**Hand-over after the visit to the forge**

They need a ride-on hydraulic handling arm for 200 kg. Two men with tongs and a chain hoist now carry castings, forgings and billets, some still hot, between furnace, press and pallet. One operator should do it, seated on the machine and turning with the arm.

- **Reach:** 200 kg at 3.2 m from the centre of the foot to the middle of the work, from 0.3 to 1.5 m above the floor.
- **Work:** 100 to 350 mm across, often oily. It must stay level while the arm moves, without steering. The operator also turns it 80° either way about the vertical and tips it 45° nose down.
- **Slewing:** 240° in all, and a quarter turn at full reach in 5 s.
- **Space:** the crane passes at 4.5 m. Press guards stand 1.4 m from the centre, and only the arm may swing over them. The foundation block is 1 m square.
- **Mass:** 2.5 t at most, for their forklift.
- **Supply:** their power unit stays: 140 bar, 80 L/min. Pressure, two returns and an unpressurised drain end beside the foot in 15L nuts, M22 x 1.5. Mains is 200 V.
- **Failure:** if the oil, the current or a hose fails, the load stays up and stays gripped. If the operator lets go, everything stops.
- **Surroundings:** scale, dust and oil mist, two shifts. Their fitters have a lathe, a drill and a welding set, and want spares that any dealer stocks.

Other forges have asked for the same, so we count on twelve a year. The price should stay under 95,000 euros without the power unit.

---

**Where the moment goes**

The worst case is 200 kg at full stretch. I allow 230 kg for wrist and gripper, 120 for the forearm with its rod, 50 for the elbow head and 245 for the boom with its rods. These are estimates until the frames are weighed.

A single beam is the simplest arm, but it brings work inward only by rising. With its pivot at 1.45 m, it needs 3.0 m of beam to hold work 3.2 m out and 1.5 m up. Upright, the top of its wrist would pass at about 4.6 m, in the crane's way. So I fold the arm: a 1,850 mm boom and a 1,900 mm forearm. With both 60° from the vertical, the middle of the fingers is 3.62 m from the slew axis.

The elbow cylinder could sit on the boom. The shoulder would then hold the whole overhang, about 19 kN m. I put it in the turret instead. It turns a crank on the shoulder axis, and a rod parallel to the boom pulls the forearm's tail. Everything beyond the elbow now loads the boom as if it hung at the elbow: (600 kg x 1.60 m + 245 kg x 0.80 m) x 9.81 = 11.3 kN m. A counterweight 1 m behind the shoulder would need 1,150 kg to balance that, and would bring the machine to about 3 t. The forklift rules it out.

The shoulder cylinder has a 100 mm bore: 7,854 mm² x 14 MPa = 110 kN. Its lever is shortest with the boom fully forward, 238 mm, which gives 26 kN m. The load needs only 6 MPa there, so plenty of pressure is left for the servo valve.

The elbow is tighter. With the forearm 99° ahead of hanging it needs (430 kg x 1.9 m + 120 kg x 0.95 m) x 9.81 x sin 99° = 9.0 kN m. The 80 mm cylinder gives 70 kN x 0.157 m = 11.0 kN m. It will slow down near the top, and I accept that.

Under load the drive rod carries at most about 44 kN, in tension. With the forearm behind hanging it is pushed instead, by up to 13 kN, far below the 140 kN at which it would buckle. A 54 x 5 mm tube has 770 mm², hence 57 MPa. The rod runs 160 mm beside the arm's plane and twists the forearm's tail, so I box in the tail on all four sides. The forearm, 140 x 124 mm with 8 mm sides and 6 mm webs, has a section modulus of 82,000 mm³ at its most stressed place, the cable hole beside the elbow. There it sees 8.9 kN m / 82,000 mm³ = 108 MPa.

**Level without steering**

A levelling cylinder would need a servo valve, an encoder and two more lines past the elbow. Two passive parallelograms do the job with tubes and pins, and the price aim settles it. One rod runs behind the boom and one ahead of the forearm. They share a head at the elbow, and the wrist carrier only translates.

In the carrier, a bought vane actuator swivels the gripper 90° each way on two taper roller bearings. A 63 mm cylinder tips it from 30° up to 60° down. With the fingers 30° up, the payload needs 1.4 kN m, and the cylinder gives 43.6 kN x 0.075 m = 3.3 kN m.

For the grip I want two fingers that stay centred, so one upright 80 mm cylinder moves both legs through equal links. The sleeves on the fingers open from 70 to 440 mm. The force is lowest when wide open: the fingers move 5.1 mm for each millimetre of rod, so each presses with 70 / (2 x 5.1) = 6.9 kN. At a friction of 0.25 the pair holds 3.4 kN against 2.0 kN of weight. That is 1.7 times, where lifting by friction needs twice. The bore must grow to 100 mm, for 110 / (2 x 5.1) x 2 x 0.25 = 5.4 kN, and the block round it must grow too, with the palms, legs, fingers, links and pins redrawn and recalculated to suit. The sleeves are knurled and hardened for oily work.

**Turning with the operator aboard**

The overhang on the slewing ring is about 20 kN m, and a bought crossed-roller ring rated at 45 kN m carries it. At full reach the inertia is about 6,500 kg m². Reaching 30°/s in one second takes 6,500 x 0.52 = 3.4 kN m. A 500 cm³ orbital motor drives the ring's 90 teeth through a 15-tooth pinion, and I count on 5 kN m. The seats of ring and motor are machined in one set-up, so the backlash needs no adjustment. A spring-applied brake holds the turret.

The deck, 520 x 1,130 mm, hangs beside the turret. A seat behind the turret would lie farther out, where the cylinders and their beam already reach back 1.1 m. Beside it, the deck's far corner stays within 1.23 m of the axis, and the operator looks along the arm. The base plate is 750 mm square on eight M24 anchors. Two of them take 20 kN m / 0.65 m / 2 = 15 kN each.

**Twelve a year**

Cast booms would need patterns that twelve arms can't pay for. The frames are S355 plate, laser cut, welded into boxes, and bored after welding. That asks for mostly flat parts, and for turned hubs that pass through both walls. Shafts and pins are 42CrMo4. The deck is S235, and the cabinets are folded DC01.

Shoulder, elbow and wrist share one arrangement: a shaft with two spherical roller bearings in bolted cartridges. The far bearing is located between shims and the near one floats, so a fitter has nothing to set. Rod eyes only rock, so they get composite bushes. Cylinders, bearings, seals, valves and fittings are catalogue items.

**Oil and signals**

The four supply lines enter the column and pass a rotary union, so no hose twists with the slew. Six servo valves sit under the seat. Six lines go on to the wrist and gripper: steel pipes along turret, boom and forearm, with hoses across the joints. Cables run inside the boom and forearm.

Counterbalance and hose-rupture valves hold the arm, and check valves in the grip cylinder keep it shut. The shut-off valve's signal runs through an enabling contact in each lever, so oil flows only while the operator holds both.

Assembly starts with the anchored pedestal, then the turret on its ring, both cylinders, the boom, the forearm, the head and rods, the wrist, the gripper and the deck. Pipes come off by their nuts. Each cartridge has holes for jacking screws, and two hand holes in the column open the ring's inner bolts.

**Against the forge's list**

- **200 kg at 3.2 m:** met by calculation, 3.62 m. At 3.2 m the fingers work from the floor to 2.0 m. A 250 kg test lift must confirm it.
- **Level work:** met by the linkage.
- **Work size:** met for the opening, 70 to 440 mm. The grip falls short until its cylinder grows, and on oily work it is to be tested.
- **Turning and tipping:** met, 90° each way and 60° down.
- **Slewing:** 270°, met. The quarter turn works out at 4 s and is to be tested.
- **Crane:** met. The hose arch over the wrist reaches about 4.05 m with the boom upright and the forearm at its upper limit.
- **Guards and foundation:** met in size, 1.23 m and 750 mm. The floor box stands partly off the block, on the shop floor. Whether the block withstands the 20 kN m isn't shown: the forge must tell us its depth and reinforcement, and its tipping must then be worked out.
- **Mass:** about 1.82 t, an estimate to be weighed.
- **Supply:** met, with 15L bulkhead unions at the column and a 200 V supply box on the floor. Slew, shoulder and elbow at full speed take up to 15 + 37 + 26 = 78 of the 80 L/min, so the controller must slow them when other drives move too.
- **Failure and letting go:** provided for in the circuit, except for the creep below, to be tested with load.
- **Hot work:** not met yet, and to be tested once shielded. Nothing shields the sensor leads at the feet of the legs or the hoses behind the wrist. A burnt hose would feed a fire, so both need fire sleeves and a steel shield toward the work. Whether the shield clears the hoses' loops at every swivel and tilt is still to be checked.
- **Scale, dust and two shifts:** the main bearings are sealed and greased; life is to be tested. First the fatigue of the frames' welds has to be calculated, and that of the forearm's cable hole at its 108 MPa.
- **Spares:** met for bearings, seals and fittings. Cylinders, servo valves, slewing ring, rotary union and vane actuator must be ordered from specialists. The plates and shafts are ours. Will the forge keep a set of the ordered ones?
- **Price:** not costed. Passive levelling, welded plate and bought cylinders serve it, but only a priced parts list can show that it stays under 95,000 euros.

Three weak spots remain. Shoulder and elbow have no friction brake, so they may creep on their valves. That would let the load sink, so both cylinders need leak-free holding valves bolted to their ports, tested with the oil off, and the turret roof needs a larger slot, or the elbow's valve strikes it as the cylinder closes. The drive rod pulls off-centre, with up to 44 kN x 0.16 m = 7.0 kN m; whether the forearm's tail, its pin and the elbow's bearings stand that must be worked out before release. The deck's hangers pass only 15 mm above the floor box, so the circle they sweep must be fenced.

The model that follows still lacks these, and all three hold up its release:

- the 100 mm grip cylinder, with palms, legs, fingers, links and pins to suit
- the holding valves on the cylinders, with the larger slot in the turret roof
- the fire sleeves and the shield

design.py (build123d, millimetres) builds the pieces and their assembly, and ends with product, the parts list, where each made piece names the folder of its shop programs. Its other words: bodies: what moves as one, the first standing still; joins: how the copies of a body hold; joints: a tree, each at 0 in the pose drawn; holds_by: the pair that keeps a setting, or hand, or load; loops: pins that close a linkage; couples: gears, screws, belts and cables; cables: drawn only; order: each copy with the way it comes from, and how far; show: about six seconds of the product at work; stands: false if it is held, hung or bolted down; mounted: what a wall, door or bench holds; carries: the load of its use; yearly: how many are made in a year; spec: the ratings, loads, sizes and flows of such a product; drives: what moves each axis; tools: tool points with their payload. Part 1 of 6:

FILE: design.py
"""Ride-on hydraulic handling arm, 200 kg. The slew axis is z, the arm points along -y, the deck is on +x."""
import math
from collections import namedtuple
from contextlib import contextmanager
from functools import cache

from build123d import *


def polar(radius, degrees, about=(0, 0)):
    return (about[0] + radius * math.cos(math.radians(degrees)), about[1] + radius * math.sin(math.radians(degrees)))


def plus(a, b):
    return tuple(p + q for p, q in zip(a, b))


def circle_of(diameter, count, start=0):
    return [polar(diameter / 2, start + 360 * k / count) for k in range(count)]


def grid(xs, ys):
    return [(x, y) for x in xs for y in ys]


# ---------------------------------------------------------------- axes, as (y, z) in the arm's plane
BOOM_L, BOOM_LEAN = 1850, 22.5  # forward of upright
FOREARM_L, FOREARM_LEAN = 1900, 31  # forward of hanging
SHOULDER = (140, 1450)
ELBOW = polar(BOOM_L, 90 + BOOM_LEAN, SHOULDER)
WRIST = polar(FOREARM_L, 270 - FOREARM_LEAN, ELBOW)
REAR_OFFSET, REAR_ROD_X = (215, 95), 124.5  # short side of the boom's levelling parallelogram
FRONT_OFFSET = (-200, 128)  # short side of the forearm's
TAIL_L, DRIVE_ROD_X = 250, -160  # the forearm's tail and the crank's upper arm
TAIL_OFFSET = polar(TAIL_L, 90 - FOREARM_LEAN)
CRANK_OFFSET = polar(250, -76)  # the crank's lower arm
LEVER_L, LEVER_BEND = 300, 25  # the boom's lever
LEVER_PIN = polar(LEVER_L, 270 + BOOM_LEAN - LEVER_BEND, SHOULDER)
SHOULDER_BASE, ELBOW_BASE = (980, 1175), (1030, 1250)  # the cylinders' rear pins
SWIVEL_Y = WRIST[0] - 230
TILT = (SWIVEL_Y + 117, 1020)
TILT_LEVER, TILT_BASE = (100, 0), (-5, -415)  # the tilt cylinder's pins, from the tilt axis
GRIP_Y, LEG_X, LEG_Z = SWIVEL_Y - 13, 110, 945  # the legs' pivots
SHOULDER_RANGE, ELBOW_RANGE = (-10, 60), (40, 120)  # elbow: the angle between the booms
SWIVEL_RANGE, TILT_RANGE, GRIP_RANGE = (-90, 90), (-30, 60), (-20, 25)  # grip: fingers 440 to 70 apart

# ---------------------------------------------------------------- shared sizes
PITCH = {3: 0.5, 4: 0.7, 5: 0.8, 6: 1, 8: 1.25, 10: 1.5, 12: 1.75, 14: 1.5, 16: 2, 18: 1.5, 22: 1.5}  # M14, M18 and M22 are the fittings' fine threads
CLEAR = {3: 3.4, 4: 4.5, 5: 5.5, 6: 6.6, 8: 9, 10: 11, 12: 13.5, 16: 17.5}
PLAY, WELD_GAP, LEAD_IN = 0.05, 0.4, 0.5  # off a running shaft; round a boss that is welded into a plate; chamfer of a bored seat
PRESS, SEAT_FIT, HUB_FIT = 0.05, 0.02, 0.06  # over size: a pressed pin, a bearing seat (k6), the bore of a hub that such a seat passes
PIN_D, BIG_PIN_D, TILT_PIN_D, LINK_PIN_D = 35, 50, 30, 25
PIN_SEAT, PIN_FLOAT, PIN_END = 13, 2, 8  # the pressed length; from a welded fork to the circlip, and to the pin's end
FLAT, FLAT_L = 1.5, 24  # on a shaft, under its set screw
CIRCLIP = {30: (28.6, 1.5), 35: (33, 1.5), 50: (47, 2)}  # DIN 471: groove, thickness
BUSH = {25: 28, 30: 34, 35: 39, 50: 55}  # wrapped bushes, ISO 3547: bore and seat
EYE_D, TAIL_EYE_D, EYE_W, FORK_GAP, LUG_T, LUG_R = 70, 90, 45, 47, 15, 36
ROD_D, ROD_WALL, ROD_END, ROD_FLATS, ROD_SPIGOT = 54, 5, 185, 160, 25  # from a pin to the end of the tube, and to the end of the eye's flats
ENCODER_D, ENCODER_HOLES, ENCODER_SHAFT, ENCODER_FLANGE = 96, circle_of(82, 3, 90), 10, 5
NOSE_D, NOSE_IN, TANG = 20, 5, 5  # a shaft's nose reaches into its encoder, and has a square slot for the Oldham disc
NIPPLE, GREASE_WAY = 6, 5  # grease nipples M6, DIN 71412

Bearing = namedtuple("Bearing", "bore od wide cone cup roller count angle lean apex reach")
BEARING_30210 = Bearing(50, 90, 21.75, 20, 17, 9.4, 20, 16, 14.12, -128, 143.5)
Spherical = namedtuple("Spherical", "bore od wide nut_d nut pitch")  # a spherical roller bearing with its lock nut, DIN 981
BEARING_22216, BEARING_22212, BEARING_22210 = Spherical(80, 140, 33, 105, 15, 2), Spherical(60, 110, 28, 80, 11, 2), Spherical(50, 90, 23, 70, 11, 1.5)
# A main pivot: a shaft in a hub, and on each side a sleeve, a seal and a bearing in a flanged cartridge under a cap.
# The nuts clamp inner rings, sleeves and hub together. Two shims locate the far bearing; the near one floats, so nothing is to be set.
# hub, mouth, seat and end are distances from the arm's plane
Pivot = namedtuple("Pivot", "bearing hub_d hub sleeve_d seal_d seal mouth seat end body flange cap_t circle screw count centre_hole")
SHOULDER_PIVOT = Pivot(BEARING_22216, 120, 115, 95, 125, 12, 203, 230, 280, 170, 220, 12, 196, 12, 8, 26)
ELBOW_PIVOT = Pivot(BEARING_22212, 90, 73, 70, 100, 10, 75, 110, 139, 130, 176, 12, 154, 10, 6, 72)
WRIST_PIVOT = Pivot(BEARING_22210, 80, 74, 60, 80, 8, 88, 119, 143, 110, 152, 10, 132, 8, 6, 0)
SHIM, SEAL_LIP, CAP_SPIGOT, CAP_NIPPLE, JACK_SCREW, RELIEF = 2, 1.5, 4, 5, 8, 4

Ram = namedtuple("Ram", "bore rod stroke closed tube pin eye_w neck base piston gland block")  # block: the height of a valve block on the barrel
SHOULDER_RAM = Ram(100, 56, 360, 660, 115, BIG_PIN_D, 45, 44, 45, 80, 75, 0)
ELBOW_RAM = Ram(80, 45, 410, 682, 95, PIN_D, EYE_W, 39, 36, 64, 70, 0)
TILT_RAM = Ram(63, 35, 150, 328, 75, TILT_PIN_D, 35, 34, 20, 33, 45, 36)

# ---------------------------------------------------------------- pedestal and slew
BASE_W, BASE_T, BASE_R, BASE_TURN = 750, 35, 60, 32
SLEW_MIDDLE, SLEW_SWING, SLEW_OVERRUN = BASE_TURN + 90, 135, 3  # the travel lies square to the base plate; the buffers meet just past it
SLEW_RANGE = (SLEW_MIDDLE - SLEW_SWING, SLEW_MIDDLE + SLEW_SWING)
ANCHORS = grid((-325, 325), (-250, 250)) + grid((-250, 250), (-325, 325))  # M24
COLUMN_D, COLUMN_WALL, COLUMN_H, COLUMN_TURN = 320, 10, 605, 60
RIBS, RIB_T, RIB_OUT, RIB_H = 12, 12, 345, 465
FLANGE_D, FLANGE_BORE, FLANGE_T, FLANGE_FACED = 420, COLUMN_D - 2 * COLUMN_WALL, 25, 470
STOP_POST, STOP_R, TONGUE = (80, 90, 60), 287, (20, 52)  # on the flange's ear; the tongue's width and tip, which hold the rotary union's stem
SLEW_BUFFER, BUFFER_SEAT, BUFFER_DROP = (100, 60), (100, 30, 105), 52  # under the turret's floor
FACING = 2  # milled off both seats of the slewing ring after welding
SUPPLY_TURN, SUPPLY_Z, LEAD_TURN, LEAD_Z = 45, (90, 150, 210, 270), 105, 80  # holes in the column
ACCESS_D, ACCESS_Z, ACCESS_TURNS = 100, 527, (0, 90)  # hand holes, to the ring's inner bolts and the hoses
ACCESS_COVER, ACCESS_SCREWS = (25, 116), (-21, 21)  # degrees to each side, and height
FLANGE_Z = BASE_T + COLUMN_H
RING_Z = FLANGE_Z + FLANGE_T - FACING
MODULE, RING_TEETH, PINION_TEETH, SHIFT, BACKLASH = 5, 90, 15, 0.5, 0.15
RING_H, RING_RISE, RACE_D, RING_BORE = 56, 12, 334, 240
FLANGE_LAND, RING_NIPPLE = RACE_D + 2 - 2 * PLAY, (0, -156)  # the land centres the toothed race
OUTER_BOLTS, INNER_BOLTS = circle_of(385, 20, 9), circle_of(280, 20, 9)  # M16
PINION_Y, PINION_W, MOTOR_SHAFT, MOTOR_SPIGOT = MODULE * (RING_TEETH + PINION_TEETH) / 2, 52, 40, 100
MOTOR_SPLINE = (8, 36, MOTOR_SHAFT, 7)  # ISO 14, 8 x 36 x 40: splines, bore, outside, width
MOTOR_HOLES, MOTOR_FLANGE, MOTOR_H = grid((-55, 55), (-55, 55)), 18, 270
GUARD_X, GUARD_Y, GUARD_H = 52, (228, 320), 88  # round the pinion
UNION_D, UNION_H, UNION_FLANGE, UNION_BOLTS = 150, 126, (200, 16), circle_of(176, 4, 45)  # the rotary union on the slew axis
STEM_D, STEM_L, UNION_BORE, UNION_PORTS = 130, 130, 26, circle_of(80, 4, 45)

# ---------------------------------------------------------------- turret
FLOOR_Z, FLOOR_T, FLOOR_FRONT, FLOOR_REAR, FLOOR_BORE = RING_Z + RING_H + RING_RISE - FACING, 25, -180, 350, UNION_D
TURRET_Z = FLOOR_Z + FLOOR_T
CHEEK_T, CHEEK_X, CHEEK_FRONT, CHEEK_REAR, CHEEK_TOP = 20, 210, -110, 1140, 1420
FRONT_T, FRONT_TOP = 15, 1335
WALL_Y, WALL_H = 160, 140
BEAM_Y, BEAM_T, BEAM_Z, BEAM_H = 1090, 40, 1090, 250
TOWER_Y, TOWER_REAR, TOWER_X, TOWER_TOP, TOWER_T = 440, 745, 60, 1700, 12
TOWER_WINDOW, LIFTING_HOLE = (570, 1535, 660, 1645), (320, 1672)
ROOF_SLOT = (DRIVE_ROD_X - 25, TOWER_Y + 22, DRIVE_ROD_X + 25, TOWER_Y + 250)  # the elbow cylinder's front hose rises into it as the cylinder closes
DECK_BOLTS = grid((315, 425, 535), (895, 1065))  # M16
LEAD_HOLES, LEAD_HOLE_D, BOX_HOLE_D = [(-10, 880 + 42 * k) for k in range(4)], 25, 70
BUFFERS, BUFFER_D, BUFFER_H = [(-65, 1190), (65, 1190)], 30, 30
TERMINAL_BOX, TERMINAL_AT, TERMINAL_RAIL, TERMINAL_SEAM, TERMINAL_HOLES = (200, 310, 115), (-10, 915), 40, 67, grid((-70, 70), (-120, 120))
STRIP_AT, STRIP_PITCH, STRIP_SCREWS = (-105, 940), 32, ((0, -108), (0, 108))
COVER_HOLES, COLLAR_AT = [(-190, 770), (-190, 1110), (190, 770)], (160, 1085)
LEDGE_Y, LEDGE_Z, GUSSET_Y, GUSSET = (-40, 280), 1185, (0, 220), (45, 110)

# ---------------------------------------------------------------- booms and head
BOOM_W, BOOM_D, BOOM_SIDE_T, BOOM_WEB_T, LAND = 220, 200, 12, 10, 8
BOOM_IN, BOOM_FACE = BOOM_W / 2 - BOOM_SIDE_T, BOOM_D / 2 - LAND
BOOM_FRONT_END, BOOM_REAR_WEB = BOOM_L - 270, (110, BOOM_L - 170)
LEVER_BOSS_D = 80
FOREARM_W, FOREARM_D, FOREARM_SIDE_T, FOREARM_WEB_T = 140, 124, 8, 6
FOREARM_IN, FOREARM_FACE, TOP_END, BOTTOM_END = FOREARM_W / 2 - FOREARM_SIDE_T, FOREARM_D / 2 - 6, FOREARM_L - 110, FOREARM_L - 170
TAIL_BOSS_D, TAIL_WEB, TAIL_PIN_HEAD = 2 * (FOREARM_FACE - FOREARM_WEB_T), TAIL_L + 22, (70, 8)  # the boss lies against both webs
# The elbow's stops: an angle stands on its toes on each face of the boom, and its pad meets a strike plate on the forearm or its tail
STOP_ANGLE, STOP_PAD, STOP_PLATE, STOP_SCREWS, STOP_AT, STRIKE = (100, 75, 12), (130, 60, 30), (180, 6), (-80, 80), 35, (70, 20)
STOP_SLOPE = math.degrees(math.atan2(STOP_ANGLE[1] - STOP_ANGLE[2], STOP_ANGLE[0] - STOP_ANGLE[2]))
ELBOW_STOPS, STOP_Y = (STOP_SLOPE, 90 + STOP_SLOPE), FOREARM_FACE + STRIKE[1] + STOP_PAD[2] + STOP_PLATE[1]
STRIKE_AT = [((STOP_Y + STOP_ANGLE[2]) * math.cos(math.radians(a)) + way * BOOM_FACE) / math.sin(math.radians(a)) + way * STOP_AT for a, way in zip(ELBOW_STOPS, (1, -1))]
CABLE_HOLE, CABLE_HOLE_D, KEY_HOLE = 50, 60, 31  # along the forearm: where the cables come in, and over the hub's set screw
HAND_HOLE, HAND_HOLE_AT, HAND_SCREWS = (160, 92), 795, grid((-92, 92), (-45, 45))  # under the ends of the pipes
CRANK_HUB_D, CRANK_BORE, CRANK_HUB = 130, 100, (-202, -116)
HEAD_X, HEAD_T, HEAD_BOSS_D, HEAD_BOSS, HEAD_JOURNAL, HEAD_TIE, ROD_BOSS_D = 148, 15, 100, (140, 172), 50, (-126, 118), 60
BRIDGE_TURN, BRIDGE_AT, BRIDGE_W, BRIDGE_T = 45, 48, 56, 15  # joins the head's inner lug to its near plate

# ---------------------------------------------------------------- pipework
PIPE_D, PIPE_WALL, PIPE_R, PIPE_STOP = 12, 1.5, 24, 14  # PIPE_STOP: from a port to the pipe's end in its cutting ring union
PORT, PORT_PITCH, SUPPLY_PORT, SUPPLY_THREAD = 14, 36, 18, 15  # ports M14 and M18 x 1.5
# An adapter is screwed into each port, and the hose's swivel nut onto its 24 degree cone, ISO 8434-1; length: to the end of the ferrule
Fitting = namedtuple("Fitting", "port stud bore spanner cone length")
WORK, SUPPLY = Fitting(PORT, 9.5, 7, 19, 16, 48), Fitting(SUPPLY_PORT, 12, 12, 27, 22, 58)
CONE, SWIVEL_NUT, BENT_END = (8, 19), (10, 24), (40, 38)  # from the port; a bent hose end's reach and rise
BLOCK_L, BLOCK_W, PAD_L, PAD_T, BLOCK_SCREWS = 230, 40, 170, 20, (-72, 72)
BLOCK_PORTS = [PORT_PITCH * (k - 2.5) for k in range(6)]
BAR_PORTS, BAR_END = [280 + PORT_PITCH * k for k in range(3)], 375
BOOM_PIPE_Y = BOOM_FACE + PAD_T + BLOCK_W / 2
BOOM_BLOCK, BOOM_COMB, BOOM_CROSSING, BOOM_BAR, CROSSING_PITCH = 440, 1020, 1200, 1353, 40
SIDE_BAR, SIDE_BAR_Y, FOREARM_CROSSING = 530, 20, 740
ELBOW_X, ELBOW_PIPE, ELBOW_TAIL, ELBOW_TURNS = 40, 45, 36, (-38, -38, 0)  # the bulkhead elbows in the forearm
FRONT_BLOCK, SIDE_BLOCK, TURRET_CROSSING, TURRET_PITCH = (30, 1245), (150, 820), 1160, 22
SWIVEL_HOSE_HOLES = [(FOREARM_L - 200, -38), (FOREARM_L - 200, 38)]

# ---------------------------------------------------------------- wrist and gripper
CARRIER_X, CARRIER_T, CARRIER_FRONT, CARRIER_BOTTOM, CARRIER_TOP = 104, 15, -333, -230, 104  # from the wrist pivot
CARRIER_FLOOR_T, CARRIER_ROOF, CARRIER_ROOF_T = 20, 60, 15
SWIVEL_Z, SWIVEL_FLANGE_D, SWIVEL_FLANGE_T = WRIST[1] + CARRIER_BOTTOM + 16, 190, 16  # the face under the carrier's floor
SWIVEL_BODY_D, SWIVEL_TOP, NECK_D, NECK_END = 138, 94, 120, -51
SWIVEL_BEARINGS, SWIVEL_BOLTS, VANE_BOLTS = (-14, 44), circle_of(164, 6), circle_of(116, 6)
VANE_H, VANE_END, VANE_BORE, VANE_HUB, SPINDLE_SEAL_D = 90, 17, 96, 52, 65
SPLINE_MODULE, SPLINE_TEETH, SPLINE_L = 1.5, 24, 46  # the spindle's end in the vane rotor
SPINDLE_END = SPLINE_MODULE * (SPLINE_TEETH + 2)
SPINDLE_NECK, NECK_RAMP, NECK_FILLET = 32, 6, 3  # under the spline's root, for the hob to run out
TOOL_FACE, TOOL_T, TOOL_SPIGOT, TOOL_BOLTS = -71, 18, 60, circle_of(92, 6)
YOKE_Z, YOKE_TOP_T, YOKE_X, YOKE_T = SWIVEL_Z + TOOL_FACE, 20, 76, 15
TILT_HUB_D, TILT_BOSS_D, ARM_X, ARM_T, TILT_BUSH, TILT_FLOAT = 60, 54, 54, 15, (47, 2, 16), 0.6  # the bush's flange, and its length
PALM_GAP, PALM_T, PALM_W, PALM_TOP, PALM_BOTTOM = 112, 15, 150, 1056, 770
LEG_W, LEG_T, LEG_WEB_T, LEG_BOSS_D, LEG_TAIL, LEG_FOOT = 110, 12, 8, 56, (-5, 105), (50, -455)  # from the leg's pivot
LINK_L, LINK_T, LINK_BOSS_D, LINK_R, CROSSHEAD_PINS, CROSSHEAD_W = 115, 12, 40, 27, 26, 60
CROSSHEAD_Z = LEG_Z + LEG_TAIL[1] - math.sqrt(LINK_L**2 - (LEG_X + LEG_TAIL[0] - CROSSHEAD_PINS) ** 2)
GRIP_BLOCK, GRIP_BOTTOM, GRIP_TOP, GRIP_BOLTS = 108, 712, 902, grid((-42, 42), (795, 880))
GRIP_DOWELS, DOWEL_D, DOWEL_L = [(-18, 850), (18, 850)], 16, 30  # they take the cylinder's thrust
DOWEL_HOLE = DOWEL_D + 0.1  # the palms slip over the dowels, and the leg pins line them up
FINGER_D, FINGER_SHANK, FINGER_L, FINGER_COLLAR, FINGER_FILLET, SOCKET_D = 52, 58, 425, 72, 4, 76
SLEEVE_L, SLEEVE_STEP, SLEEVE_SCREW, SLEEVE_D, NEAR_SLEEVE_D = 230, 110, 50, (80, 72), 66
GRIP_VALVE_Z, GRIP_VALVE_SCREWS, GRIP_VALVE_BOSS = 1108, (-44, 44), 64
GRIP_VALVE_PORTS = grid((-PORT_PITCH / 2, PORT_PITCH / 2), (-PORT_PITCH / 2, PORT_PITCH / 2))
VALVE_SCREWS, LEG_LEAD_D = (-30, 30), 14
AMPLIFIER_Y, SENSOR_AT, LEG_LEADS = -100, -385, (-310, -165)  # along the leg
POST_AT = (-110, 1712)  # the swivel's relief valve

# ---------------------------------------------------------------- deck
DECK_X, DECK_Y, DECK_Z, DECK_T, RAIL = (480, 1000), (-420, 710), 305, 5, (60, 40, 3)
DECK_MID, DECK_W, DECK_L = sum(DECK_X) / 2, DECK_X[1] - DECK_X[0], DECK_Y[1] - DECK_Y[0]
RAIL_Z = DECK_Z - DECK_T - RAIL[1]
HANGER_Y, HANGER_T = (360, 475), 15
CABINET_REAR, CABINET_H, SHEET_T, LID_T, PANEL_T, RETURN = -185, 510, 2, 3, 4, 32
CLINCH_HOLE, GROMMET_HOLE = 6.4, 12
CLEAT, CLEAT_SCREWS, CLEAT_R = (380, 50, 20), (-165, 165), 2  # round-edged flat bar, which leads the locker down over its two cleats
DOOR_SCREWS = grid((DECK_X[0] + 17, DECK_X[1] - 17), (DECK_Z + 40, DECK_Z + CABINET_H - 110))
CONSOLE_X, CONSOLE_FRONT, CONSOLE_Z, CONSOLE_H = (840, 1000), -325, DECK_Z + CABINET_H + LID_T, 254
CONSOLE_MID, CONSOLE_TOP = sum(CONSOLE_X) / 2, CONSOLE_Z + CONSOLE_H + LID_T
PANEL_SCREWS = grid((CONSOLE_X[0] + 17, CONSOLE_X[1] - 17), (CONSOLE_Z + 25, CONSOLE_Z + CONSOLE_H - 25))
HOOD, HOOD_TILT, HOOD_Y, BRACKET_T = (155, 240, 340), 30, -205, 6  # depth, height, width
HOOD_SCREWS, BUTTONS = grid((-140, 140), (17, HOOD[1] - 17)), [(90, 130), (-90, 130)]
LOCKER_FRONT, LOCKER_H, LOCKER_HOLE_D, FILTER_AT = 535, 747, 90, (800, 860)
LOCKER_SCREWS = grid((LOCKER_FRONT + 17, DECK_Y[1] - 17), (DECK_Z + 30, 780, 1020))
SEAT_X, SEAT_Y, SEAT_W, SEAT_PLUG, STAND_H, STAND_T, POST = 815, 310, 360, (-55, -140), 389, 6, (40, 3)
LEVER_SPREAD, LEVER_Y, LEVER_SCREWS, LEVER_PLATE, LEVER_OVERHANG = 250, 45, ((0, -30), (0, 30)), (70, 130, 6), 85  # one lever on each side of the rider's knees
ARM_D, ARM_WALL, ARM_R, ARM_START, ARM_Z = 25, 3, 50, 915, 915  # the tube that carries the outer lever
LEVER_Z, LEVER_CASE, LEVER_BALL, HANDLE_L, LEVER_SWING = ARM_Z + ARM_D / 2, (50, 76, 60), 16, 100, 20
STAND_TOP, SEAT_SCREWS, BACK_Z, BACK_SCREWS = DECK_Z + STAND_H + STAND_T, grid((-100, 100), (-150, 150)), 985, ((0, -40), (0, 40))
MANIFOLD, MANIFOLD_Y, MANIFOLD_SCREWS = (290, 250, 60), 258, (-130, 130)  # length, height, depth
VALVES = grid((-100, 0, 100), (-55, 65))
VALVE_BOLTS, VALVE_PORT = grid((-22.2, 22.2), (-32.5, 32.5)), 11.1  # ISO 10372 size 04
GALLERY, GALLERY_D, GALLERY_DEPTH, SPLAY = 23, 14, 42, 10  # the drillings splay, so that a spanner goes between the fittings
RACK_Y, RACK_W, RACK_H = -380, 420, 470
BOARD, BOARD_HOLES, STANDOFF = (160, 100, 1.6), grid((-75, 0, 75), (-45, 45)), 10
BOARD_PLUGS = [(x, y) for y in (40, -40) for x in (-58, -38, -18, 18, 38, 58)]  # a row of six along each long edge
BOARDS_AT, FUSES_AT, RELAY_AT = [(-100, 380), (100, 380)], (-100, 200), (100, 200)
SUPPLY_HOLES, RELAY_HOLES = grid((-58.5, 58.5), (-38.5, 38.5)), ((0, -56), (0, 56))
FLOOR_BOX, FLOOR_BOX_AT, FLOOR_BOX_TURN = (250, 280, 155), (-560, -130), 20
MAINS_AT, BLOCK_FEET, MAINS_PAD, SUPPLY_AT, GLAND_Y = (30, 80), ((0, -29), (0, 29)), (40, 76, 8), (-50, 70), 80  # in the floor box
EARTH_LUG, EARTH_AT = (20, 20, 10), (85, 100)
BOX_FOOT, BOX_FEET, BOX_RIM, BOX_GASKET = (305, 40, 6), (-80, 80), (18, 12), (3, 2)  # the gasket free and squeezed
BOX_FLOOR, BOX_RIM_TOP = BOX_FOOT[2] + SHEET_T, FLOOR_BOX[2] - LID_T - BOX_GASKET[1]
BOX_SCREWS = [(u * (FLOOR_BOX[0] - BOX_RIM[0]) / 2, v * (FLOOR_BOX[1] - BOX_RIM[0]) / 2) for u, v in grid((-1, 0, 1), (-1, 0, 1)) if u or v]

# ---------------------------------------------------------------- frames
X, Y, Z = Vector(1, 0, 0), Vector(0, 1, 0), Vector(0, 0, 1)
SIDE = Plane.YZ.location  # a plate drawn in (y, z), thick along +x
FLIP, HALF_TURN = Rot(180, 0, 0), Rot(0, 0, 180)
BASE = Rot(0, 0, BASE_TURN)
COLUMN = BASE * Rot(0, 0, COLUMN_TURN) * Pos(0, 0, BASE_T)
BOOM = SIDE * Pos(*SHOULDER) * Rot(0, 0, 90 + BOOM_LEAN)  # X along the boom, Y out of its front
FOREARM = SIDE * Pos(*ELBOW) * Rot(0, 0, 270 - FOREARM_LEAN)  # X along the forearm, Y out of its underside
HEAD, CARRIER, YOKE = SIDE * Pos(*ELBOW), SIDE * Pos(*WRIST), SIDE * Pos(*TILT)
SWIVEL = Pos(0, SWIVEL_Y, SWIVEL_Z)


def facing(at, out, across=None):
    """A place whose z points along out."""
    return Plane(at, x_dir=across or (Y if abs(Vector(out).X) > 0.9 else X), z_dir=out).location


def front(y):
    """For a plate drawn in (x, z), whose back lies at y and which is thick along -y."""
    return facing((0, y, 0), -Y)


# ---------------------------------------------------------------- sketches and features
def outline(*corners, on=Plane.XY):
    """A face through corners (x, y), (x, y, radius) or (x, y, -chamfer)."""
    points, edges, ends = [Vector(*c[:2]) for c in corners], [], []
    for k, (corner, here) in enumerate(zip(corners, points)):
        size = corner[2] if len(corner) > 2 else 0
        back, ahead = (points[k - 1] - here).normalized(), (points[(k + 1) % len(points)] - here).normalized()
        half = math.radians(back.get_angle(ahead)) / 2
        cut = size / math.tan(half) if size > 0 else -size
        ends.append((here + back * cut, here + ahead * cut))
        if size > 0:
            edges.append(Edge.make_three_point_arc(ends[-1][0], here + (back + ahead).normalized() * (size / math.sin(half) - size), ends[-1][1]))
        elif size < 0:
            edges.append(Edge.make_line(*ends[-1]))
    edges += [Edge.make_line(ends[k - 1][1], ends[k][0]) for k in range(len(ends)) if (ends[k - 1][1] - ends[k][0]).length > 1e-6]
    return on * Face(Wire(edges))


def oblong(x0, y0, x1, y1, radius=0):
    return outline((x0, y0, radius), (x1, y0, radius), (x1, y1, radius), (x0, y1, radius))


def band(*circles):
    """The face inside a band laid anticlockwise round circles (x, y, radius); a negative radius is a hollow."""
    normals = []
    for (x0, y0, r0), (x1, y1, r1) in zip(circles, circles[1:] + circles[:1]):
        normals.append(math.degrees(math.atan2(y1 - y0, x1 - x0) - math.acos((r0 - r1) / math.hypot(x1 - x0, y1 - y0))))
    edges = []
    for k, (x, y, r) in enumerate(circles):
        sweep = (normals[k] - normals[k - 1]) % 360 - 360 * (r < 0)
        if r:
            edges.append(Edge.make_three_point_arc(*[polar(r, normals[k - 1] + sweep * f, (x, y)) for f in (0, 0.5, 1)]))
        *after, r_after = circles[(k + 1) % len(circles)]
        edges.append(Edge.make_line(polar(r, normals[k], (x, y)), polar(r_after, normals[k], after)))
    return Face(Wire(edges))


def half_section(*corners):
    """Corners (diameter, z), (diameter, z, chamfer) or (diameter, z, -radius) of a piece that is revolved about z."""
    return outline(*[(c[0] / 2, c[1], -c[2] if len(c) > 2 else 0) for c in corners], on=Plane.XZ)


Fold = namedtuple("Fold", "path thick radius wide")  # a folded sheet: its middle line in x, y; it is wide along z


def folded(fold):
    """The section of a folded sheet."""
    path, sides = [Vector(*p) for p in fold.path], []
    normals = [Z.cross(b - a).normalized() for a, b in zip(path, path[1:])]
    for side in (-1, 1):
        corners = []
        for point, a, b in zip(path, normals[:1] + normals, normals + normals[-1:]):
            at, turn = point + (a + b) * (side * fold.thick / 2 / (1 + a.dot(b))), a.cross(b).Z
            corners.append((at.X, at.Y, 0 if abs(turn) < 1e-6 else fold.radius + fold.thick * (turn * side < 0)))
        sides += corners[::-side]
    return outline(*sides)


def case(x0, y0, x1, y1, thick, wide):
    """Three walls, outside sizes, open toward y1 between two returns."""
    x0, y0, x1, y1, lip = x0 + thick / 2, y0 + thick / 2, x1 - thick / 2, y1 - thick / 2, RETURN - thick / 2
    return Fold([(x0 + lip, y1), (x0, y1), (x0, y0), (x1, y0), (x1, y1), (x1 - lip, y1)], thick, thick, wide)


def gear(teeth, shift, over=0, root_radius=0, module=MODULE, backlash=BACKLASH):
    """Involute teeth of 20 degrees, one on +x; over: how far they run on past their tips."""
    pitch, pressure = module * teeth / 2, math.radians(20)
    base, root, tip = pitch * math.cos(pressure), pitch + module * (shift - 1.25), pitch + module * (shift + 1) + over
    involute = lambda a: math.tan(a) - a
    half = lambda r: math.degrees((math.pi / 2 + 2 * shift * math.tan(pressure) - backlash / module) / teeth + involute(pressure) - involute(math.acos(min(base / r, 1))))
    radii, edges = [max(base, root) + (tip - max(base, root)) * f for f in (0, 0.1, 0.3, 0.6, 1)], []
    for at in (360 * k / teeth for k in range(teeth)):
        for side in (-1, 1):
            edges.append(Edge.make_spline([Vector(*polar(r, at + side * half(r))) for r in radii]))
            if base > root:
                edges.append(Edge.make_line(polar(root, at + side * half(root)), polar(base, at + side * half(root))))
        edges.append(Edge.make_three_point_arc(*[polar(tip, at + side * half(tip)) for side in (-1, 0, 1)]))
        edges.append(Edge.make_three_point_arc(*[polar(root, at + a) for a in (half(root), 180 / teeth, 360 / teeth - half(root))]))
    face = Face(Wire(edges))
    return face.fillet_2d(root_radius, [v for v in face.vertices() if Vector(v).length < root + 0.01]) if root_radius else face


def spline_corners(count, bore, outside, wide):
    """Straight-sided splines, one on +x."""
    beside = lambda d, side: (d / 2, side * math.degrees(math.asin(wide / d)))
    return [polar(r, 360 * k / count + a) for k in range(count) for r, a in (beside(bore, -1), beside(outside, -1), beside(outside, 1), beside(bore, 1))]


BELOW, ABOVE = (Align.CENTER, Align.CENTER, Align.MAX), (Align.CENTER, Align.CENTER, Align.MIN)


def holes(diameter, places):
    """Through holes along z."""
    with Locations(*places):
        Hole(diameter / 2)


def seats(diameter, thick, places):
    """Bored holes along z in a plate that lies on z = 0, with a lead-in at both mouths."""
    mouth = diameter + 2 * LEAD_IN
    section = half_section((0, 0), (mouth, 0), (diameter, LEAD_IN), (diameter, thick - LEAD_IN), (mouth, thick), (0, thick))
    for x, y in places:
        revolve(Pos(x, y) * section, Axis((x, y, 0), Z), mode=Mode.SUBTRACT)


def bores(diameter, depth, places):
    """Holes that go in from places whose z points out of the metal."""
    with Locations(*places):
        Cylinder(diameter / 2, depth, align=BELOW, mode=Mode.SUBTRACT)


def drillings(diameter, depth, places):
    """Like bores, but they end in the drill's point."""
    for place in places:
        revolve(place * half_section((0, 0), (diameter, 0), (diameter, -depth), (0, -depth - 0.3 * diameter)), Axis(place), mode=Mode.SUBTRACT)


def tapped(size, depth, places):
    """Blind threads, drilled three pitches deeper."""
    bores(size, depth, places)
    bores(round(size - PITCH[size], 1), depth + 3 * PITCH[size], places)


def greased(depth, places):
    """Threads for grease nipples, with their ways."""
    bores(NIPPLE, 8, places)
    bores(GREASE_WAY, depth, places)


def hexagon(spanner, low, high):
    extrude(outline(*circle_of(spanner / math.cos(math.radians(30)), 6), on=Plane.XY.offset(low)), high - low, dir=Z)


def tang_slot(place):
    """Across a shaft's nose, along y; the place's z points out of its end."""
    with Locations(place):
        Box(TANG, 2 * NOSE_D, TANG, align=BELOW, mode=Mode.SUBTRACT)


def set_screw_flat(diameter, z=0):
    with Locations((diameter / 2, 0, z)):
        Box(2 * FLAT, diameter, FLAT_L, mode=Mode.SUBTRACT)


def on(place, points):
    return [place * Pos(*p) for p in points]


def bolt_circle(pivot):
    return circle_of(pivot.circle, pivot.count, 180 / pivot.count)


# ================================================================ plain shapes that many pieces share
def flat_bar(length, width, thick, round_holes=(), radius=0):
    """From x = 0, centred across, standing on z = 0; round_holes: (diameter, places)."""
    with BuildPart() as bar:
        extrude(oblong(0, -width / 2, length, width / 2, radius), thick, dir=Z)
        for diameter, places in round_holes:
            holes(diameter, places)
    return bar.part


def sleeve(outside, bore, length, edge=1):
    with BuildPart() as ring:
        revolve(half_section((bore, 0, edge), (outside, 0, edge), (outside, length, edge), (bore, length, edge)), Axis.Z)
    return ring.part


def hub(outside, bore, length):
    """Centred on z = 0, with a set screw M12 on +x that holds the shaft."""
    with BuildPart() as ring:
        revolve(half_section((bore, -length / 2, 1), (outside, -length / 2, 1), (outside, length / 2, 1), (bore, length / 2, 1)), Axis.Z)
        bores(12, outside / 2, [facing((outside / 2, 0, 0), X)])
    return ring.part


def pin(diameter, grip):
    """A headed pin, pressed into the first eye, with a groove for its circlip, DIN 471; the head bears on z = 0."""
    (groove, clip), d, start = CIRCLIP[diameter], diameter - PLAY, grip + PIN_FLOAT
    with BuildPart() as body:
        revolve(half_section((0, -5), (diameter + 10, -5, 1), (diameter + 10, 0), (diameter + PRESS, 0), (diameter + PRESS, PIN_SEAT), (d, PIN_SEAT + 1), (d, start),
                             (groove, start), (groove, start + clip + 0.1), (d, start + clip + 0.1), (d, grip + PIN_END, 1), (0, grip + PIN_END)), Axis.Z)
    return body.part


def lug(reach, low, high, bore=PIN_D, thick=LUG_T, radius=LUG_R):
    """An eye at the origin whose foot stands at x = reach, from y = low to high."""
    with BuildPart() as plate:
        extrude(band((0, 0, radius), (reach, low, 0), (reach, high, 0)), thick, dir=Z)
        seats(bore, thick, [(0, 0)])
    return plate.part


def box_tube(length, wide, high, wall, mitred=False):
    """Along x from 0; mitred ends are shorter on +y."""
    with BuildPart() as tube:
        extrude(Plane.YZ * oblong(-wide / 2, -high / 2, wide / 2, high / 2, 2 * wall), length, dir=X)
        extrude(Plane.YZ * oblong(wall - wide / 2, wall - high / 2, wide / 2 - wall, high / 2 - wall, wall), length, dir=X, mode=Mode.SUBTRACT)
        if mitred:
            extrude(outline((0, -wide / 2), (length, -wide / 2), (length - wide, wide / 2), (wide, wide / 2)), high, both=True, mode=Mode.INTERSECT)
    return tube.part


def bent(path, diameter=PIPE_D, wall=PIPE_WALL, radius=PIPE_R):
    with BuildPart() as pipe:
        with BuildLine() as line:
            FilletPolyline(*path, radius=radius)
        with BuildSketch(Plane(path[0], z_dir=Vector(path[1]) - Vector(path[0]))):
            Circle(diameter / 2)
            if wall:
                Circle(diameter / 2 - wall, mode=Mode.SUBTRACT)
        sweep(path=line.wire())
    return pipe.part


def ported_bar(x0, x1, ports, screws):
    """Square bar along x. Each port takes a hose's adapter from +z and a pipe's union from -z; the screws run along y."""
    with BuildPart() as bar:
        extrude(Pos(0, 0, -BLOCK_W / 2) * oblong(x0, -BLOCK_W / 2, x1, BLOCK_W / 2), BLOCK_W, dir=Z)
        holes(PIPE_D - 2 * PIPE_WALL, [(x, 0) for x in ports])
        tapped(PORT, 13, [turn * Pos(x, 0, BLOCK_W / 2) for turn in (Pos(), FLIP) for x in ports])
        if screws:
            bores(CLEAR[8], BLOCK_W, [facing((x, BLOCK_W / 2, 0), Y) for x in screws])
    return bar.part


# ================================================================ pedestal
def make_base_plate():
    with BuildPart() as plate:
        extrude(oblong(-BASE_W / 2, -BASE_W / 2, BASE_W / 2, BASE_W / 2, BASE_R), BASE_T, dir=Z)
        holes(26, ANCHORS)
        holes(120, [(0, 0)])  # for grouting
    return plate.part


def round_column(turn, z):
    return Rot(0, 0, turn) * facing((COLUMN_D / 2, 0, z), X)


COUPLING_HOLE = SUPPLY.cone + 0.5


def make_column():
    with BuildPart() as tube:
        Cylinder(COLUMN_D / 2, COLUMN_H, align=ABOVE)
        holes(COLUMN_D - 2 * COLUMN_WALL, [(0, 0)])
        bores(COUPLING_HOLE, 2 * COLUMN_WALL, [round_column(SUPPLY_TURN, z) for z in SUPPLY_Z])
        bores(LEAD_HOLE_D, 2 * COLUMN_WALL, [round_column(LEAD_TURN, LEAD_Z - BASE_T)])
        bores(ACCESS_D, 3 * COLUMN_WALL, [round_column(turn, ACCESS_Z) for turn in ACCESS_TURNS])
        bores(5, 2 * COLUMN_WALL, [round_column(turn + a, ACCESS_Z) for turn in ACCESS_TURNS for a in ACCESS_SCREWS])
    return tube.part


def access_fold():
    (half, high), middle = ACCESS_COVER, (COLUMN_D + SHEET_T) / 2
    ends = [polar(2 * SHEET_T, way * (90 + half), polar(middle, way * half)) for way in (-1, 1)]
    return Fold([ends[0], (middle / math.cos(math.radians(half)), 0), ends[1]], SHEET_T, COLUMN_D / 2, high)


ACCESS_FOLD = access_fold()
ACCESS_HOLES = [round_column(a, ACCESS_FOLD.wide / 2) * Pos(0, 0, SHEET_T) for a in ACCESS_SCREWS]


def make_access_cover():
    with BuildPart() as cover:
        extrude(folded(ACCESS_FOLD), ACCESS_FOLD.wide, dir=Z)
        bores(CLEAR[5], 2 * SHEET_T, ACCESS_HOLES)
    return cover.part


def make_rib():
    with BuildPart() as plate:
        out = RIB_OUT - COLUMN_D / 2
        extrude(outline((0, 0, -15), (out, 0), (out, 15), (8, RIB_H), (0, RIB_H)), RIB_T, dir=Z)
    return plate.part


def make_top_flange():
    (wide, tip), ear = TONGUE, STOP_POST[1] / 2
    with BuildPart() as plate:  # its bore leaves the ring's inner bolts open from below
        Cylinder(FLANGE_D / 2, FLANGE_T, align=ABOVE)
        extrude(oblong(0, -ear, STOP_R + STOP_POST[0] / 2 + 8, ear, 5), FLANGE_T, dir=Z)
        holes(FLANGE_BORE, [(0, 0)])
        extrude(outline((tip, -wide / 2, -2), (tip + 28, -wide / 2), (FLANGE_BORE / 2, -35), (FLANGE_BORE / 2 + 5, 0), (FLANGE_BORE / 2, 35), (tip + 28, wide / 2), (tip, wide / 2, -2)), FLANGE_T, dir=Z)
        revolve(half_section((FLANGE_LAND, FLANGE_T - FACING), (FLANGE_FACED, FLANGE_T - FACING), (FLANGE_FACED, FLANGE_T), (FLANGE_LAND, FLANGE_T)), Axis.Z, mode=Mode.SUBTRACT)
        holes(CLEAR[16], OUTER_BOLTS)
    return plate.part


def make_stop_post():
    return flat_bar(*STOP_POST)


def make_buffer_seat():
    wide, thick, high = BUFFER_SEAT
    return flat_bar(high, wide, thick, [(12, [(BUFFER_DROP, 0)])])


def pinion_blank():
    return sleeve(MODULE * (PINION_TEETH + 2 + 2 * SHIFT), MOTOR_SPLINE[1], PINION_W)


def make_pinion():
    with BuildPart() as wheel:
        add(pinion_blank())
        extrude(gear(PINION_TEETH, SHIFT, 0.5, 0.28 * MODULE), PINION_W, dir=Z, mode=Mode.INTERSECT)
        extrude(outline(*spline_corners(*MOTOR_SPLINE)), PINION_W, dir=Z, mode=Mode.SUBTRACT)
    return wheel.part


def make_pinion_washer():
    return sleeve(54, CLEAR[10], 6, 0.5)


GUARD = Fold([(-GUARD_X, GUARD_Y[0]), (-GUARD_X, GUARD_Y[1]), (GUARD_X, GUARD_Y[1]), (GUARD_X, GUARD_Y[0])], LID_T, LID_T, GUARD_H)


def make_pinion_guard():
    with BuildPart() as wall:
        extrude(folded(GUARD), GUARD.wide, dir=Z)
    return wall.part


def make_guard_floor():
    with BuildPart() as plate:
        extrude(oblong(-GUARD_X - 5, GUARD_Y[0] - 12, GUARD_X + 5, GUARD_Y[1] + 5, 5), LID_T, dir=Z)
        holes(10, [(0, PINION_Y)])  # for the key of the pinion's screw
    return plate.part


BOX_WALL_TOP = BOX_RIM_TOP - BOX_RIM[1]
BOX_TUB = Fold([(way * (FLOOR_BOX[0] - SHEET_T) / 2, z) for way, z in ((-1, BOX_WALL_TOP), (-1, BOX_FLOOR - SHEET_T / 2), (1, BOX_FLOOR - SHEET_T / 2), (1, BOX_WALL_TOP))],
               SHEET_T, SHEET_T, FLOOR_BOX[1] - 2 * SHEET_T)


def make_floor_box_tub():
    with BuildPart() as tub:
        extrude(folded(BOX_TUB), BOX_TUB.wide, dir=Z)
        bores(25.3, SHEET_T, [facing((way * FLOOR_BOX[0] / 2, LEAD_Z, BOX_TUB.wide / 2 - GLAND_Y), X * way) for way in (-1, 1)])  # glands M25: mains in, 24 V out
        bores(CLEAR[3], SHEET_T, [facing((-FLOOR_BOX[0] / 2, SUPPLY_AT[1] + z, BOX_TUB.wide / 2 - SUPPLY_AT[0] - y), -X) for y, z in SUPPLY_HOLES])
    return tub.part


def make_floor_box_end():
    half = FLOOR_BOX[0] / 2
    with BuildPart() as plate:  # welded tight all round
        extrude(outline((-half, BOX_FOOT[2], 2 * SHEET_T), (half, BOX_FOOT[2], 2 * SHEET_T), (half, BOX_WALL_TOP), (-half, BOX_WALL_TOP)), SHEET_T, dir=Z)
    return plate.part


def box_top(thick, land=0):
    """A plate as large as the floor box, or a frame that is land wide."""
    x, y = FLOOR_BOX[0] / 2, FLOOR_BOX[1] / 2
    extrude(oblong(-x, -y, x, y, 2), thick, dir=Z)
    if land:
        extrude(oblong(land - x, land - y, x - land, y - land, 8), thick, dir=Z, mode=Mode.SUBTRACT)


def make_floor_box_rim():
    with BuildPart() as rim:
        box_top(BOX_RIM[1], BOX_RIM[0])
        tapped(5, 7, on(Pos(0, 0, BOX_RIM[1]), BOX_SCREWS))
    return rim.part


def make_floor_box_gasket():
    with BuildPart() as gasket:
        box_top(BOX_GASKET[0], BOX_RIM[0])
        holes(CLEAR[5], BOX_SCREWS)
    return gasket.part


def make_floor_box_lid():
    with BuildPart() as lid:
        box_top(LID_T)
        holes(CLEAR[5], BOX_SCREWS)
    return lid.part


def make_floor_box_foot():
    return flat_bar(*BOX_FOOT, [(CLEAR[8], [(BOX_FOOT[0] - 15, 0)])])  # for a floor anchor behind the box


def make_terminal_pad():
    long, wide, thick = MAINS_PAD
    return flat_bar(long, wide, thick, [(4, [(long / 2, y) for _, y in BLOCK_FEET])])


def make_earth_lug():
    return flat_bar(*EARTH_LUG, [(5, [(EARTH_LUG[0] - 7, 0)])])


# ================================================================ turret
RING_SEAT = (RING_BORE - 10, RACE_D + 0.2)  # under the floor; its rim centres the turning race


def make_turret_floor():
    with BuildPart() as plate:
        half = CHEEK_X + CHEEK_T + 10
        extrude(outline((-half, CHEEK_FRONT - 25, 15), (0, FLOOR_FRONT - 10, 400), (half, CHEEK_FRONT - 25, 15), (half, FLOOR_REAR, 15), (-half, FLOOR_REAR, 15)), FLOOR_T, dir=Z)
        holes(FLOOR_BORE, [(0, 0)])  # for the rotary union
        holes(10, UNION_BOLTS)
        holes(NIPPLE, [RING_NIPPLE])
        revolve(half_section((RING_SEAT[0], 0), (RING_SEAT[1], 0), (RING_SEAT[1], FACING), (RING_SEAT[0], FACING)), Axis.Z, mode=Mode.SUBTRACT)
        holes(16, INNER_BOLTS)
        seats(MOTOR_SPIGOT, FLOOR_T, [(0, PINION_Y)])
        holes(12, [plus(p, (0, PINION_Y)) for p in MOTOR_HOLES])
    return plate.part


def cheek(*top):
    with BuildPart() as plate:
        extrude(outline((CHEEK_FRONT, TURRET_Z), (FLOOR_REAR - 10, TURRET_Z), (CHEEK_REAR, BEAM_Z - 20, 20), (CHEEK_REAR, CHEEK_TOP), *top,
                        (-60, 1590, 130), (CHEEK_FRONT, FRONT_TOP + 10)), CHEEK_T, dir=Z)
        seats(SHOULDER_PIVOT.body, CHEEK_T, [SHOULDER])
        holes(SHOULDER_PIVOT.screw, [plus(p, SHOULDER) for p in bolt_circle(SHOULDER_PIVOT)])
    return plate.part


def make_near_cheek():
    with BuildPart() as plate:
        add(cheek((TOWER_REAR, CHEEK_TOP), (TOWER_REAR, TOWER_TOP + 15, 30), (300, TOWER_TOP + 15, 60), (210, 1590, 60)))
        extrude(oblong(*TOWER_WINDOW, 12), CHEEK_T, dir=Z, mode=Mode.SUBTRACT)  # to set the holding valves
        holes(25, [LIFTING_HOLE])
        holes(16, DECK_BOLTS)
        holes(LEAD_HOLE_D, LEAD_HOLES)
        holes(8, [plus(SIDE_BLOCK, (y, 0)) for y in BLOCK_SCREWS])
    return plate.part


def make_far_cheek():
    with BuildPart() as plate:
        add(cheek((TOWER_Y, CHEEK_TOP, 60), (280, 1590, 100)))
        extrude(band((*LEVER_PIN, 50), (*plus(SHOULDER, CRANK_OFFSET), 50)), CHEEK_T, dir=Z, mode=Mode.SUBTRACT)  # to reach the cylinders' pins
        holes(80, [ELBOW_BASE])
        holes(BOX_HOLE_D, [TERMINAL_AT])
        holes(6, [plus(p, TERMINAL_AT) for p in TERMINAL_HOLES])
    return plate.part


def make_front_plate():
    with BuildPart() as plate:
        half = CHEEK_X + CHEEK_T - 6
        extrude(oblong(-half, TURRET_Z, half, FRONT_TOP), FRONT_T, dir=Z)
        extrude(oblong(STRIP_AT[0] - 12, STRIP_AT[1] - 92, STRIP_AT[0] + 12, STRIP_AT[1] + 92, 10), FRONT_T, dir=Z, mode=Mode.SUBTRACT)  # behind the socket strip
        holes(6, [plus(STRIP_AT, p) for p in STRIP_SCREWS])
        holes(8, BUFFERS + [plus(FRONT_BLOCK, (x, 0)) for x in BLOCK_SCREWS])
    return plate.part


def make_cross_wall():
    return flat_bar(WALL_H, 2 * CHEEK_X, FRONT_T)


def make_rear_beam():
    with BuildPart() as plate:
        extrude(oblong(-CHEEK_X, 0, CHEEK_X, BEAM_H), BEAM_T, dir=Z)
    return plate.part


def make_shoulder_lug():
    return lug(BEAM_Y - SHOULDER_BASE[0], -55, 90, BIG_PIN_D, CHEEK_T, 42)


def make_elbow_lug():
    return lug(BEAM_Y - ELBOW_BASE[0], -70, 70)


ROOF_Z = CHEEK_TOP - 8 - TOWER_T
HOLD_VALVES = [(650, 1520), (650, 1630)]  # (y, z) in the tower


def make_turret_roof():
    with BuildPart() as plate:
        extrude(oblong(-CHEEK_X, TOWER_Y, CHEEK_X, CHEEK_REAR - 10), TOWER_T, dir=Z)
        extrude(oblong(-170, TOWER_REAR + 45, 170, BEAM_Y - 60, 30), TOWER_T, dir=Z, mode=Mode.SUBTRACT)  # hatch
        extrude(oblong(85, TOWER_Y + 22, 195, TOWER_Y + 100, 20), TOWER_T, dir=Z, mode=Mode.SUBTRACT)  # hoses rise into the tower
        extrude(oblong(*ROOF_SLOT, 20), TOWER_T, dir=Z, mode=Mode.SUBTRACT)
        holes(64, [COLLAR_AT])
        holes(6, COVER_HOLES)
    return plate.part


def make_hatch_cover():
    with BuildPart() as plate:
        extrude(outline((-202, TOWER_REAR + 10, 5), (202, TOWER_REAR + 10, 5), (202, BEAM_Y - 55, 5), (110, BEAM_Y - 55, 5), (110, BEAM_Y + 35, 5), (-202, BEAM_Y + 35, 5)), SHEET_T, dir=Z)
        holes(CLEAR[6], COVER_HOLES)
    return plate.part


TOWER_H = TOWER_TOP - ROOF_Z - TOWER_T


def make_tower_front():
    return flat_bar(TOWER_H, CHEEK_X - TOWER_X, TOWER_T)


def make_tower_wall():
    with BuildPart() as plate:
        extrude(oblong(TOWER_Y + TOWER_T, ROOF_Z + TOWER_T, TOWER_REAR, TOWER_TOP), TOWER_T, dir=Z)
        holes(CLEAR[8], [plus(p, (y, 0)) for p in HOLD_VALVES for y in VALVE_SCREWS])
    return plate.part


def make_tower_cap():
    return flat_bar(TOWER_REAR - TOWER_Y, CHEEK_X - TOWER_X, FOREARM_SIDE_T)


def make_tower_lug():
    return lug(TOWER_Y - SHOULDER[0] - REAR_OFFSET[0], -70, 70)


def make_ledge():
    return flat_bar(LEDGE_Y[1] - LEDGE_Y[0], GUSSET[0], TOWER_T)


def make_gusset():
    with BuildPart() as plate:
        extrude(outline((0, 0), (GUSSET[0], 0), (GUSSET[0], 10), (8, GUSSET[1]), (0, GUSSET[1])), BOOM_WEB_T, dir=Z)
    return plate.part


# ================================================================ the three main pivots
Stack = namedtuple("Stack", "step inner outer rim thread roof")


def stack(pivot):
    """From the arm's plane to the cartridge's shoulder, the bearing's two faces, the cartridge's rim, the end of the shaft's thread and the inside of the cap."""
    step = pivot.mouth + pivot.seal + 2
    outer = step + SHIM + pivot.bearing.wide
    return Stack(step, step + SHIM, outer, outer + SHIM + CAP_SPIGOT, outer + pivot.bearing.nut + 1, outer + pivot.bearing.nut + 3)


def jack_holes(pivot):
    return circle_of(pivot.circle, 2)


def cartridge(pivot):
    """Its flange lies on z = 0. Seal and bearing go in from outside; two jacking screws draw it off."""
    mouth, step, rim = [x - pivot.seat for x in (pivot.mouth, stack(pivot).step, stack(pivot).rim)]
    body, seat, lip = pivot.body - 2 * PLAY, pivot.bearing.od + SEAT_FIT, pivot.seal_d - 12  # the seat is H7
    with BuildPart() as housing:
        revolve(half_section((lip, mouth), (body, mouth, 1), (body, 0), (pivot.flange, 0, 0.5), (pivot.flange, rim, 0.5), (seat, rim, 1), (seat, step),
                             (pivot.seal_d - PRESS, step, 0.5), (pivot.seal_d - PRESS, mouth + SEAL_LIP), (lip, mouth + SEAL_LIP)), Axis.Z)
        holes(CLEAR[pivot.screw], bolt_circle(pivot))
        holes(JACK_SCREW, jack_holes(pivot))
    return housing.part


def cap_nipple(pivot):
    return facing((pivot.flange / 2, 0, CAP_NIPPLE), X)

def cap(pivot, sensor=False):
    """It lies on the cartridge's rim at z = 0."""
    roof, end = stack(pivot).roof - stack(pivot).rim, pivot.end - stack(pivot).rim
    spigot, inside = pivot.bearing.od - 2 * PLAY, pivot.bearing.od - 14
    with BuildPart() as cover:
        revolve(half_section((inside, -CAP_SPIGOT, 0.5), (spigot, -CAP_SPIGOT, 0.5), (spigot, 0), (pivot.flange, 0, 0.5), (pivot.flange, pivot.cap_t, 1), (pivot.body - 2, pivot.cap_t),
                             (pivot.body - 2, end, 2), (pivot.centre_hole, end), (pivot.centre_hole, roof), (inside, roof)), Axis.Z)
        holes(CLEAR[pivot.screw], bolt_circle(pivot))
        greased((pivot.flange - inside) / 2 + 1, [cap_nipple(pivot)])
        if sensor:
            holes(5, ENCODER_HOLES)
    return cover.part


def shim(pivot):
    """One on each side of the far bearing's outer ring."""
    with BuildPart() as ring:
        Cylinder(pivot.bearing.od / 2 - 0.3, SHIM, align=ABOVE)
        holes(pivot.bearing.od - 12, [(0, 0)])
    return ring.part


def threaded_half(pivot):
    """Corners (diameter, z) of a main shaft, from the bearing's seat outward."""
    bore, outer = pivot.bearing.bore, stack(pivot).outer
    return [(bore + SEAT_FIT, outer - RELIEF), (bore - 3, outer - RELIEF), (bore - 3, outer), (bore, outer), (bore, stack(pivot).thread, 1.2)]


Shaft = namedtuple("Shaft", "d half encoder")  # encoder: where its flange lies, on the side of -z
SHOULDER_SHAFT = Shaft(BEARING_22216.bore, threaded_half(SHOULDER_PIVOT), SHOULDER_PIVOT.end)
ELBOW_SHAFT = Shaft(BEARING_22212.bore, threaded_half(ELBOW_PIVOT) + [(HEAD_JOURNAL - PLAY, stack(ELBOW_PIVOT).thread), (HEAD_JOURNAL - PLAY, HEAD_BOSS[1] - 1, 1.5)], HEAD_BOSS[1])
WRIST_SHAFT = Shaft(BEARING_22210.bore, threaded_half(WRIST_PIVOT), 0)
TILT_SHAFT = Shaft(PIN_D, [(PIN_D - PLAY, YOKE_X + YOKE_T - 1, 1.5)], YOKE_X + YOKE_T)


def shaft_blank(sizes):
    """Centred on z = 0."""
    end, tip = sizes.half[-1][1], sizes.encoder + NOSE_IN
    nose = [(0, -tip), (NOSE_D, -tip, 0.5), (NOSE_D, -end)] if sizes.encoder else [(0, -end)]
    with BuildPart() as bar:
        revolve(half_section(*nose, *[(d, -z, *edge) for d, z, *edge in sizes.half[::-1]], *sizes.half, (0, end)), Axis.Z)
    return bar.part


def shaft(sizes):
    """The flat clocks it in its hub, and the slot clocks the encoder."""
    with BuildPart() as bar:
        add(shaft_blank(sizes))
        set_screw_flat(sizes.d)
        if sizes.encoder:
            tang_slot(FLIP * Pos(0, 0, sizes.encoder + NOSE_IN))
    return bar.part


def spacer(pivot):
    return sleeve(pivot.sleeve_d - PLAY, pivot.bearing.bore + 0.1, stack(pivot).inner - pivot.hub)


def make_shoulder_cap():
    return cap(SHOULDER_PIVOT, sensor=True)


def make_elbow_cap():
    return cap(ELBOW_PIVOT)


def make_wrist_cap():
    return cap(WRIST_PIVOT)


def make_shoulder_cartridge():
    return cartridge(SHOULDER_PIVOT)


def make_elbow_cartridge():
    return cartridge(ELBOW_PIVOT)


def make_wrist_cartridge():
    return cartridge(WRIST_PIVOT)


def make_shoulder_shim():
    return shim(SHOULDER_PIVOT)


def make_elbow_shim():
    return shim(ELBOW_PIVOT)


def make_wrist_shim():
    return shim(WRIST_PIVOT)


def make_shoulder_shaft():
    return shaft(SHOULDER_SHAFT)


def make_elbow_shaft():
    return shaft(ELBOW_SHAFT)


def make_wrist_shaft():
    return shaft(WRIST_SHAFT)


def make_shoulder_sleeve():
    return spacer(SHOULDER_PIVOT)


def make_elbow_sleeve():
    return spacer(ELBOW_PIVOT)


def make_wrist_sleeve():
    return spacer(WRIST_PIVOT)


def make_shaft_cover():
    with BuildPart() as disc:
        Cylinder(ENCODER_D / 2, ENCODER_FLANGE, align=ABOVE)
        holes(CLEAR[5], ENCODER_HOLES)
    return disc.part


# ================================================================ boom and crank
LEVER_END = polar(LEVER_L, 180 - LEVER_BEND)
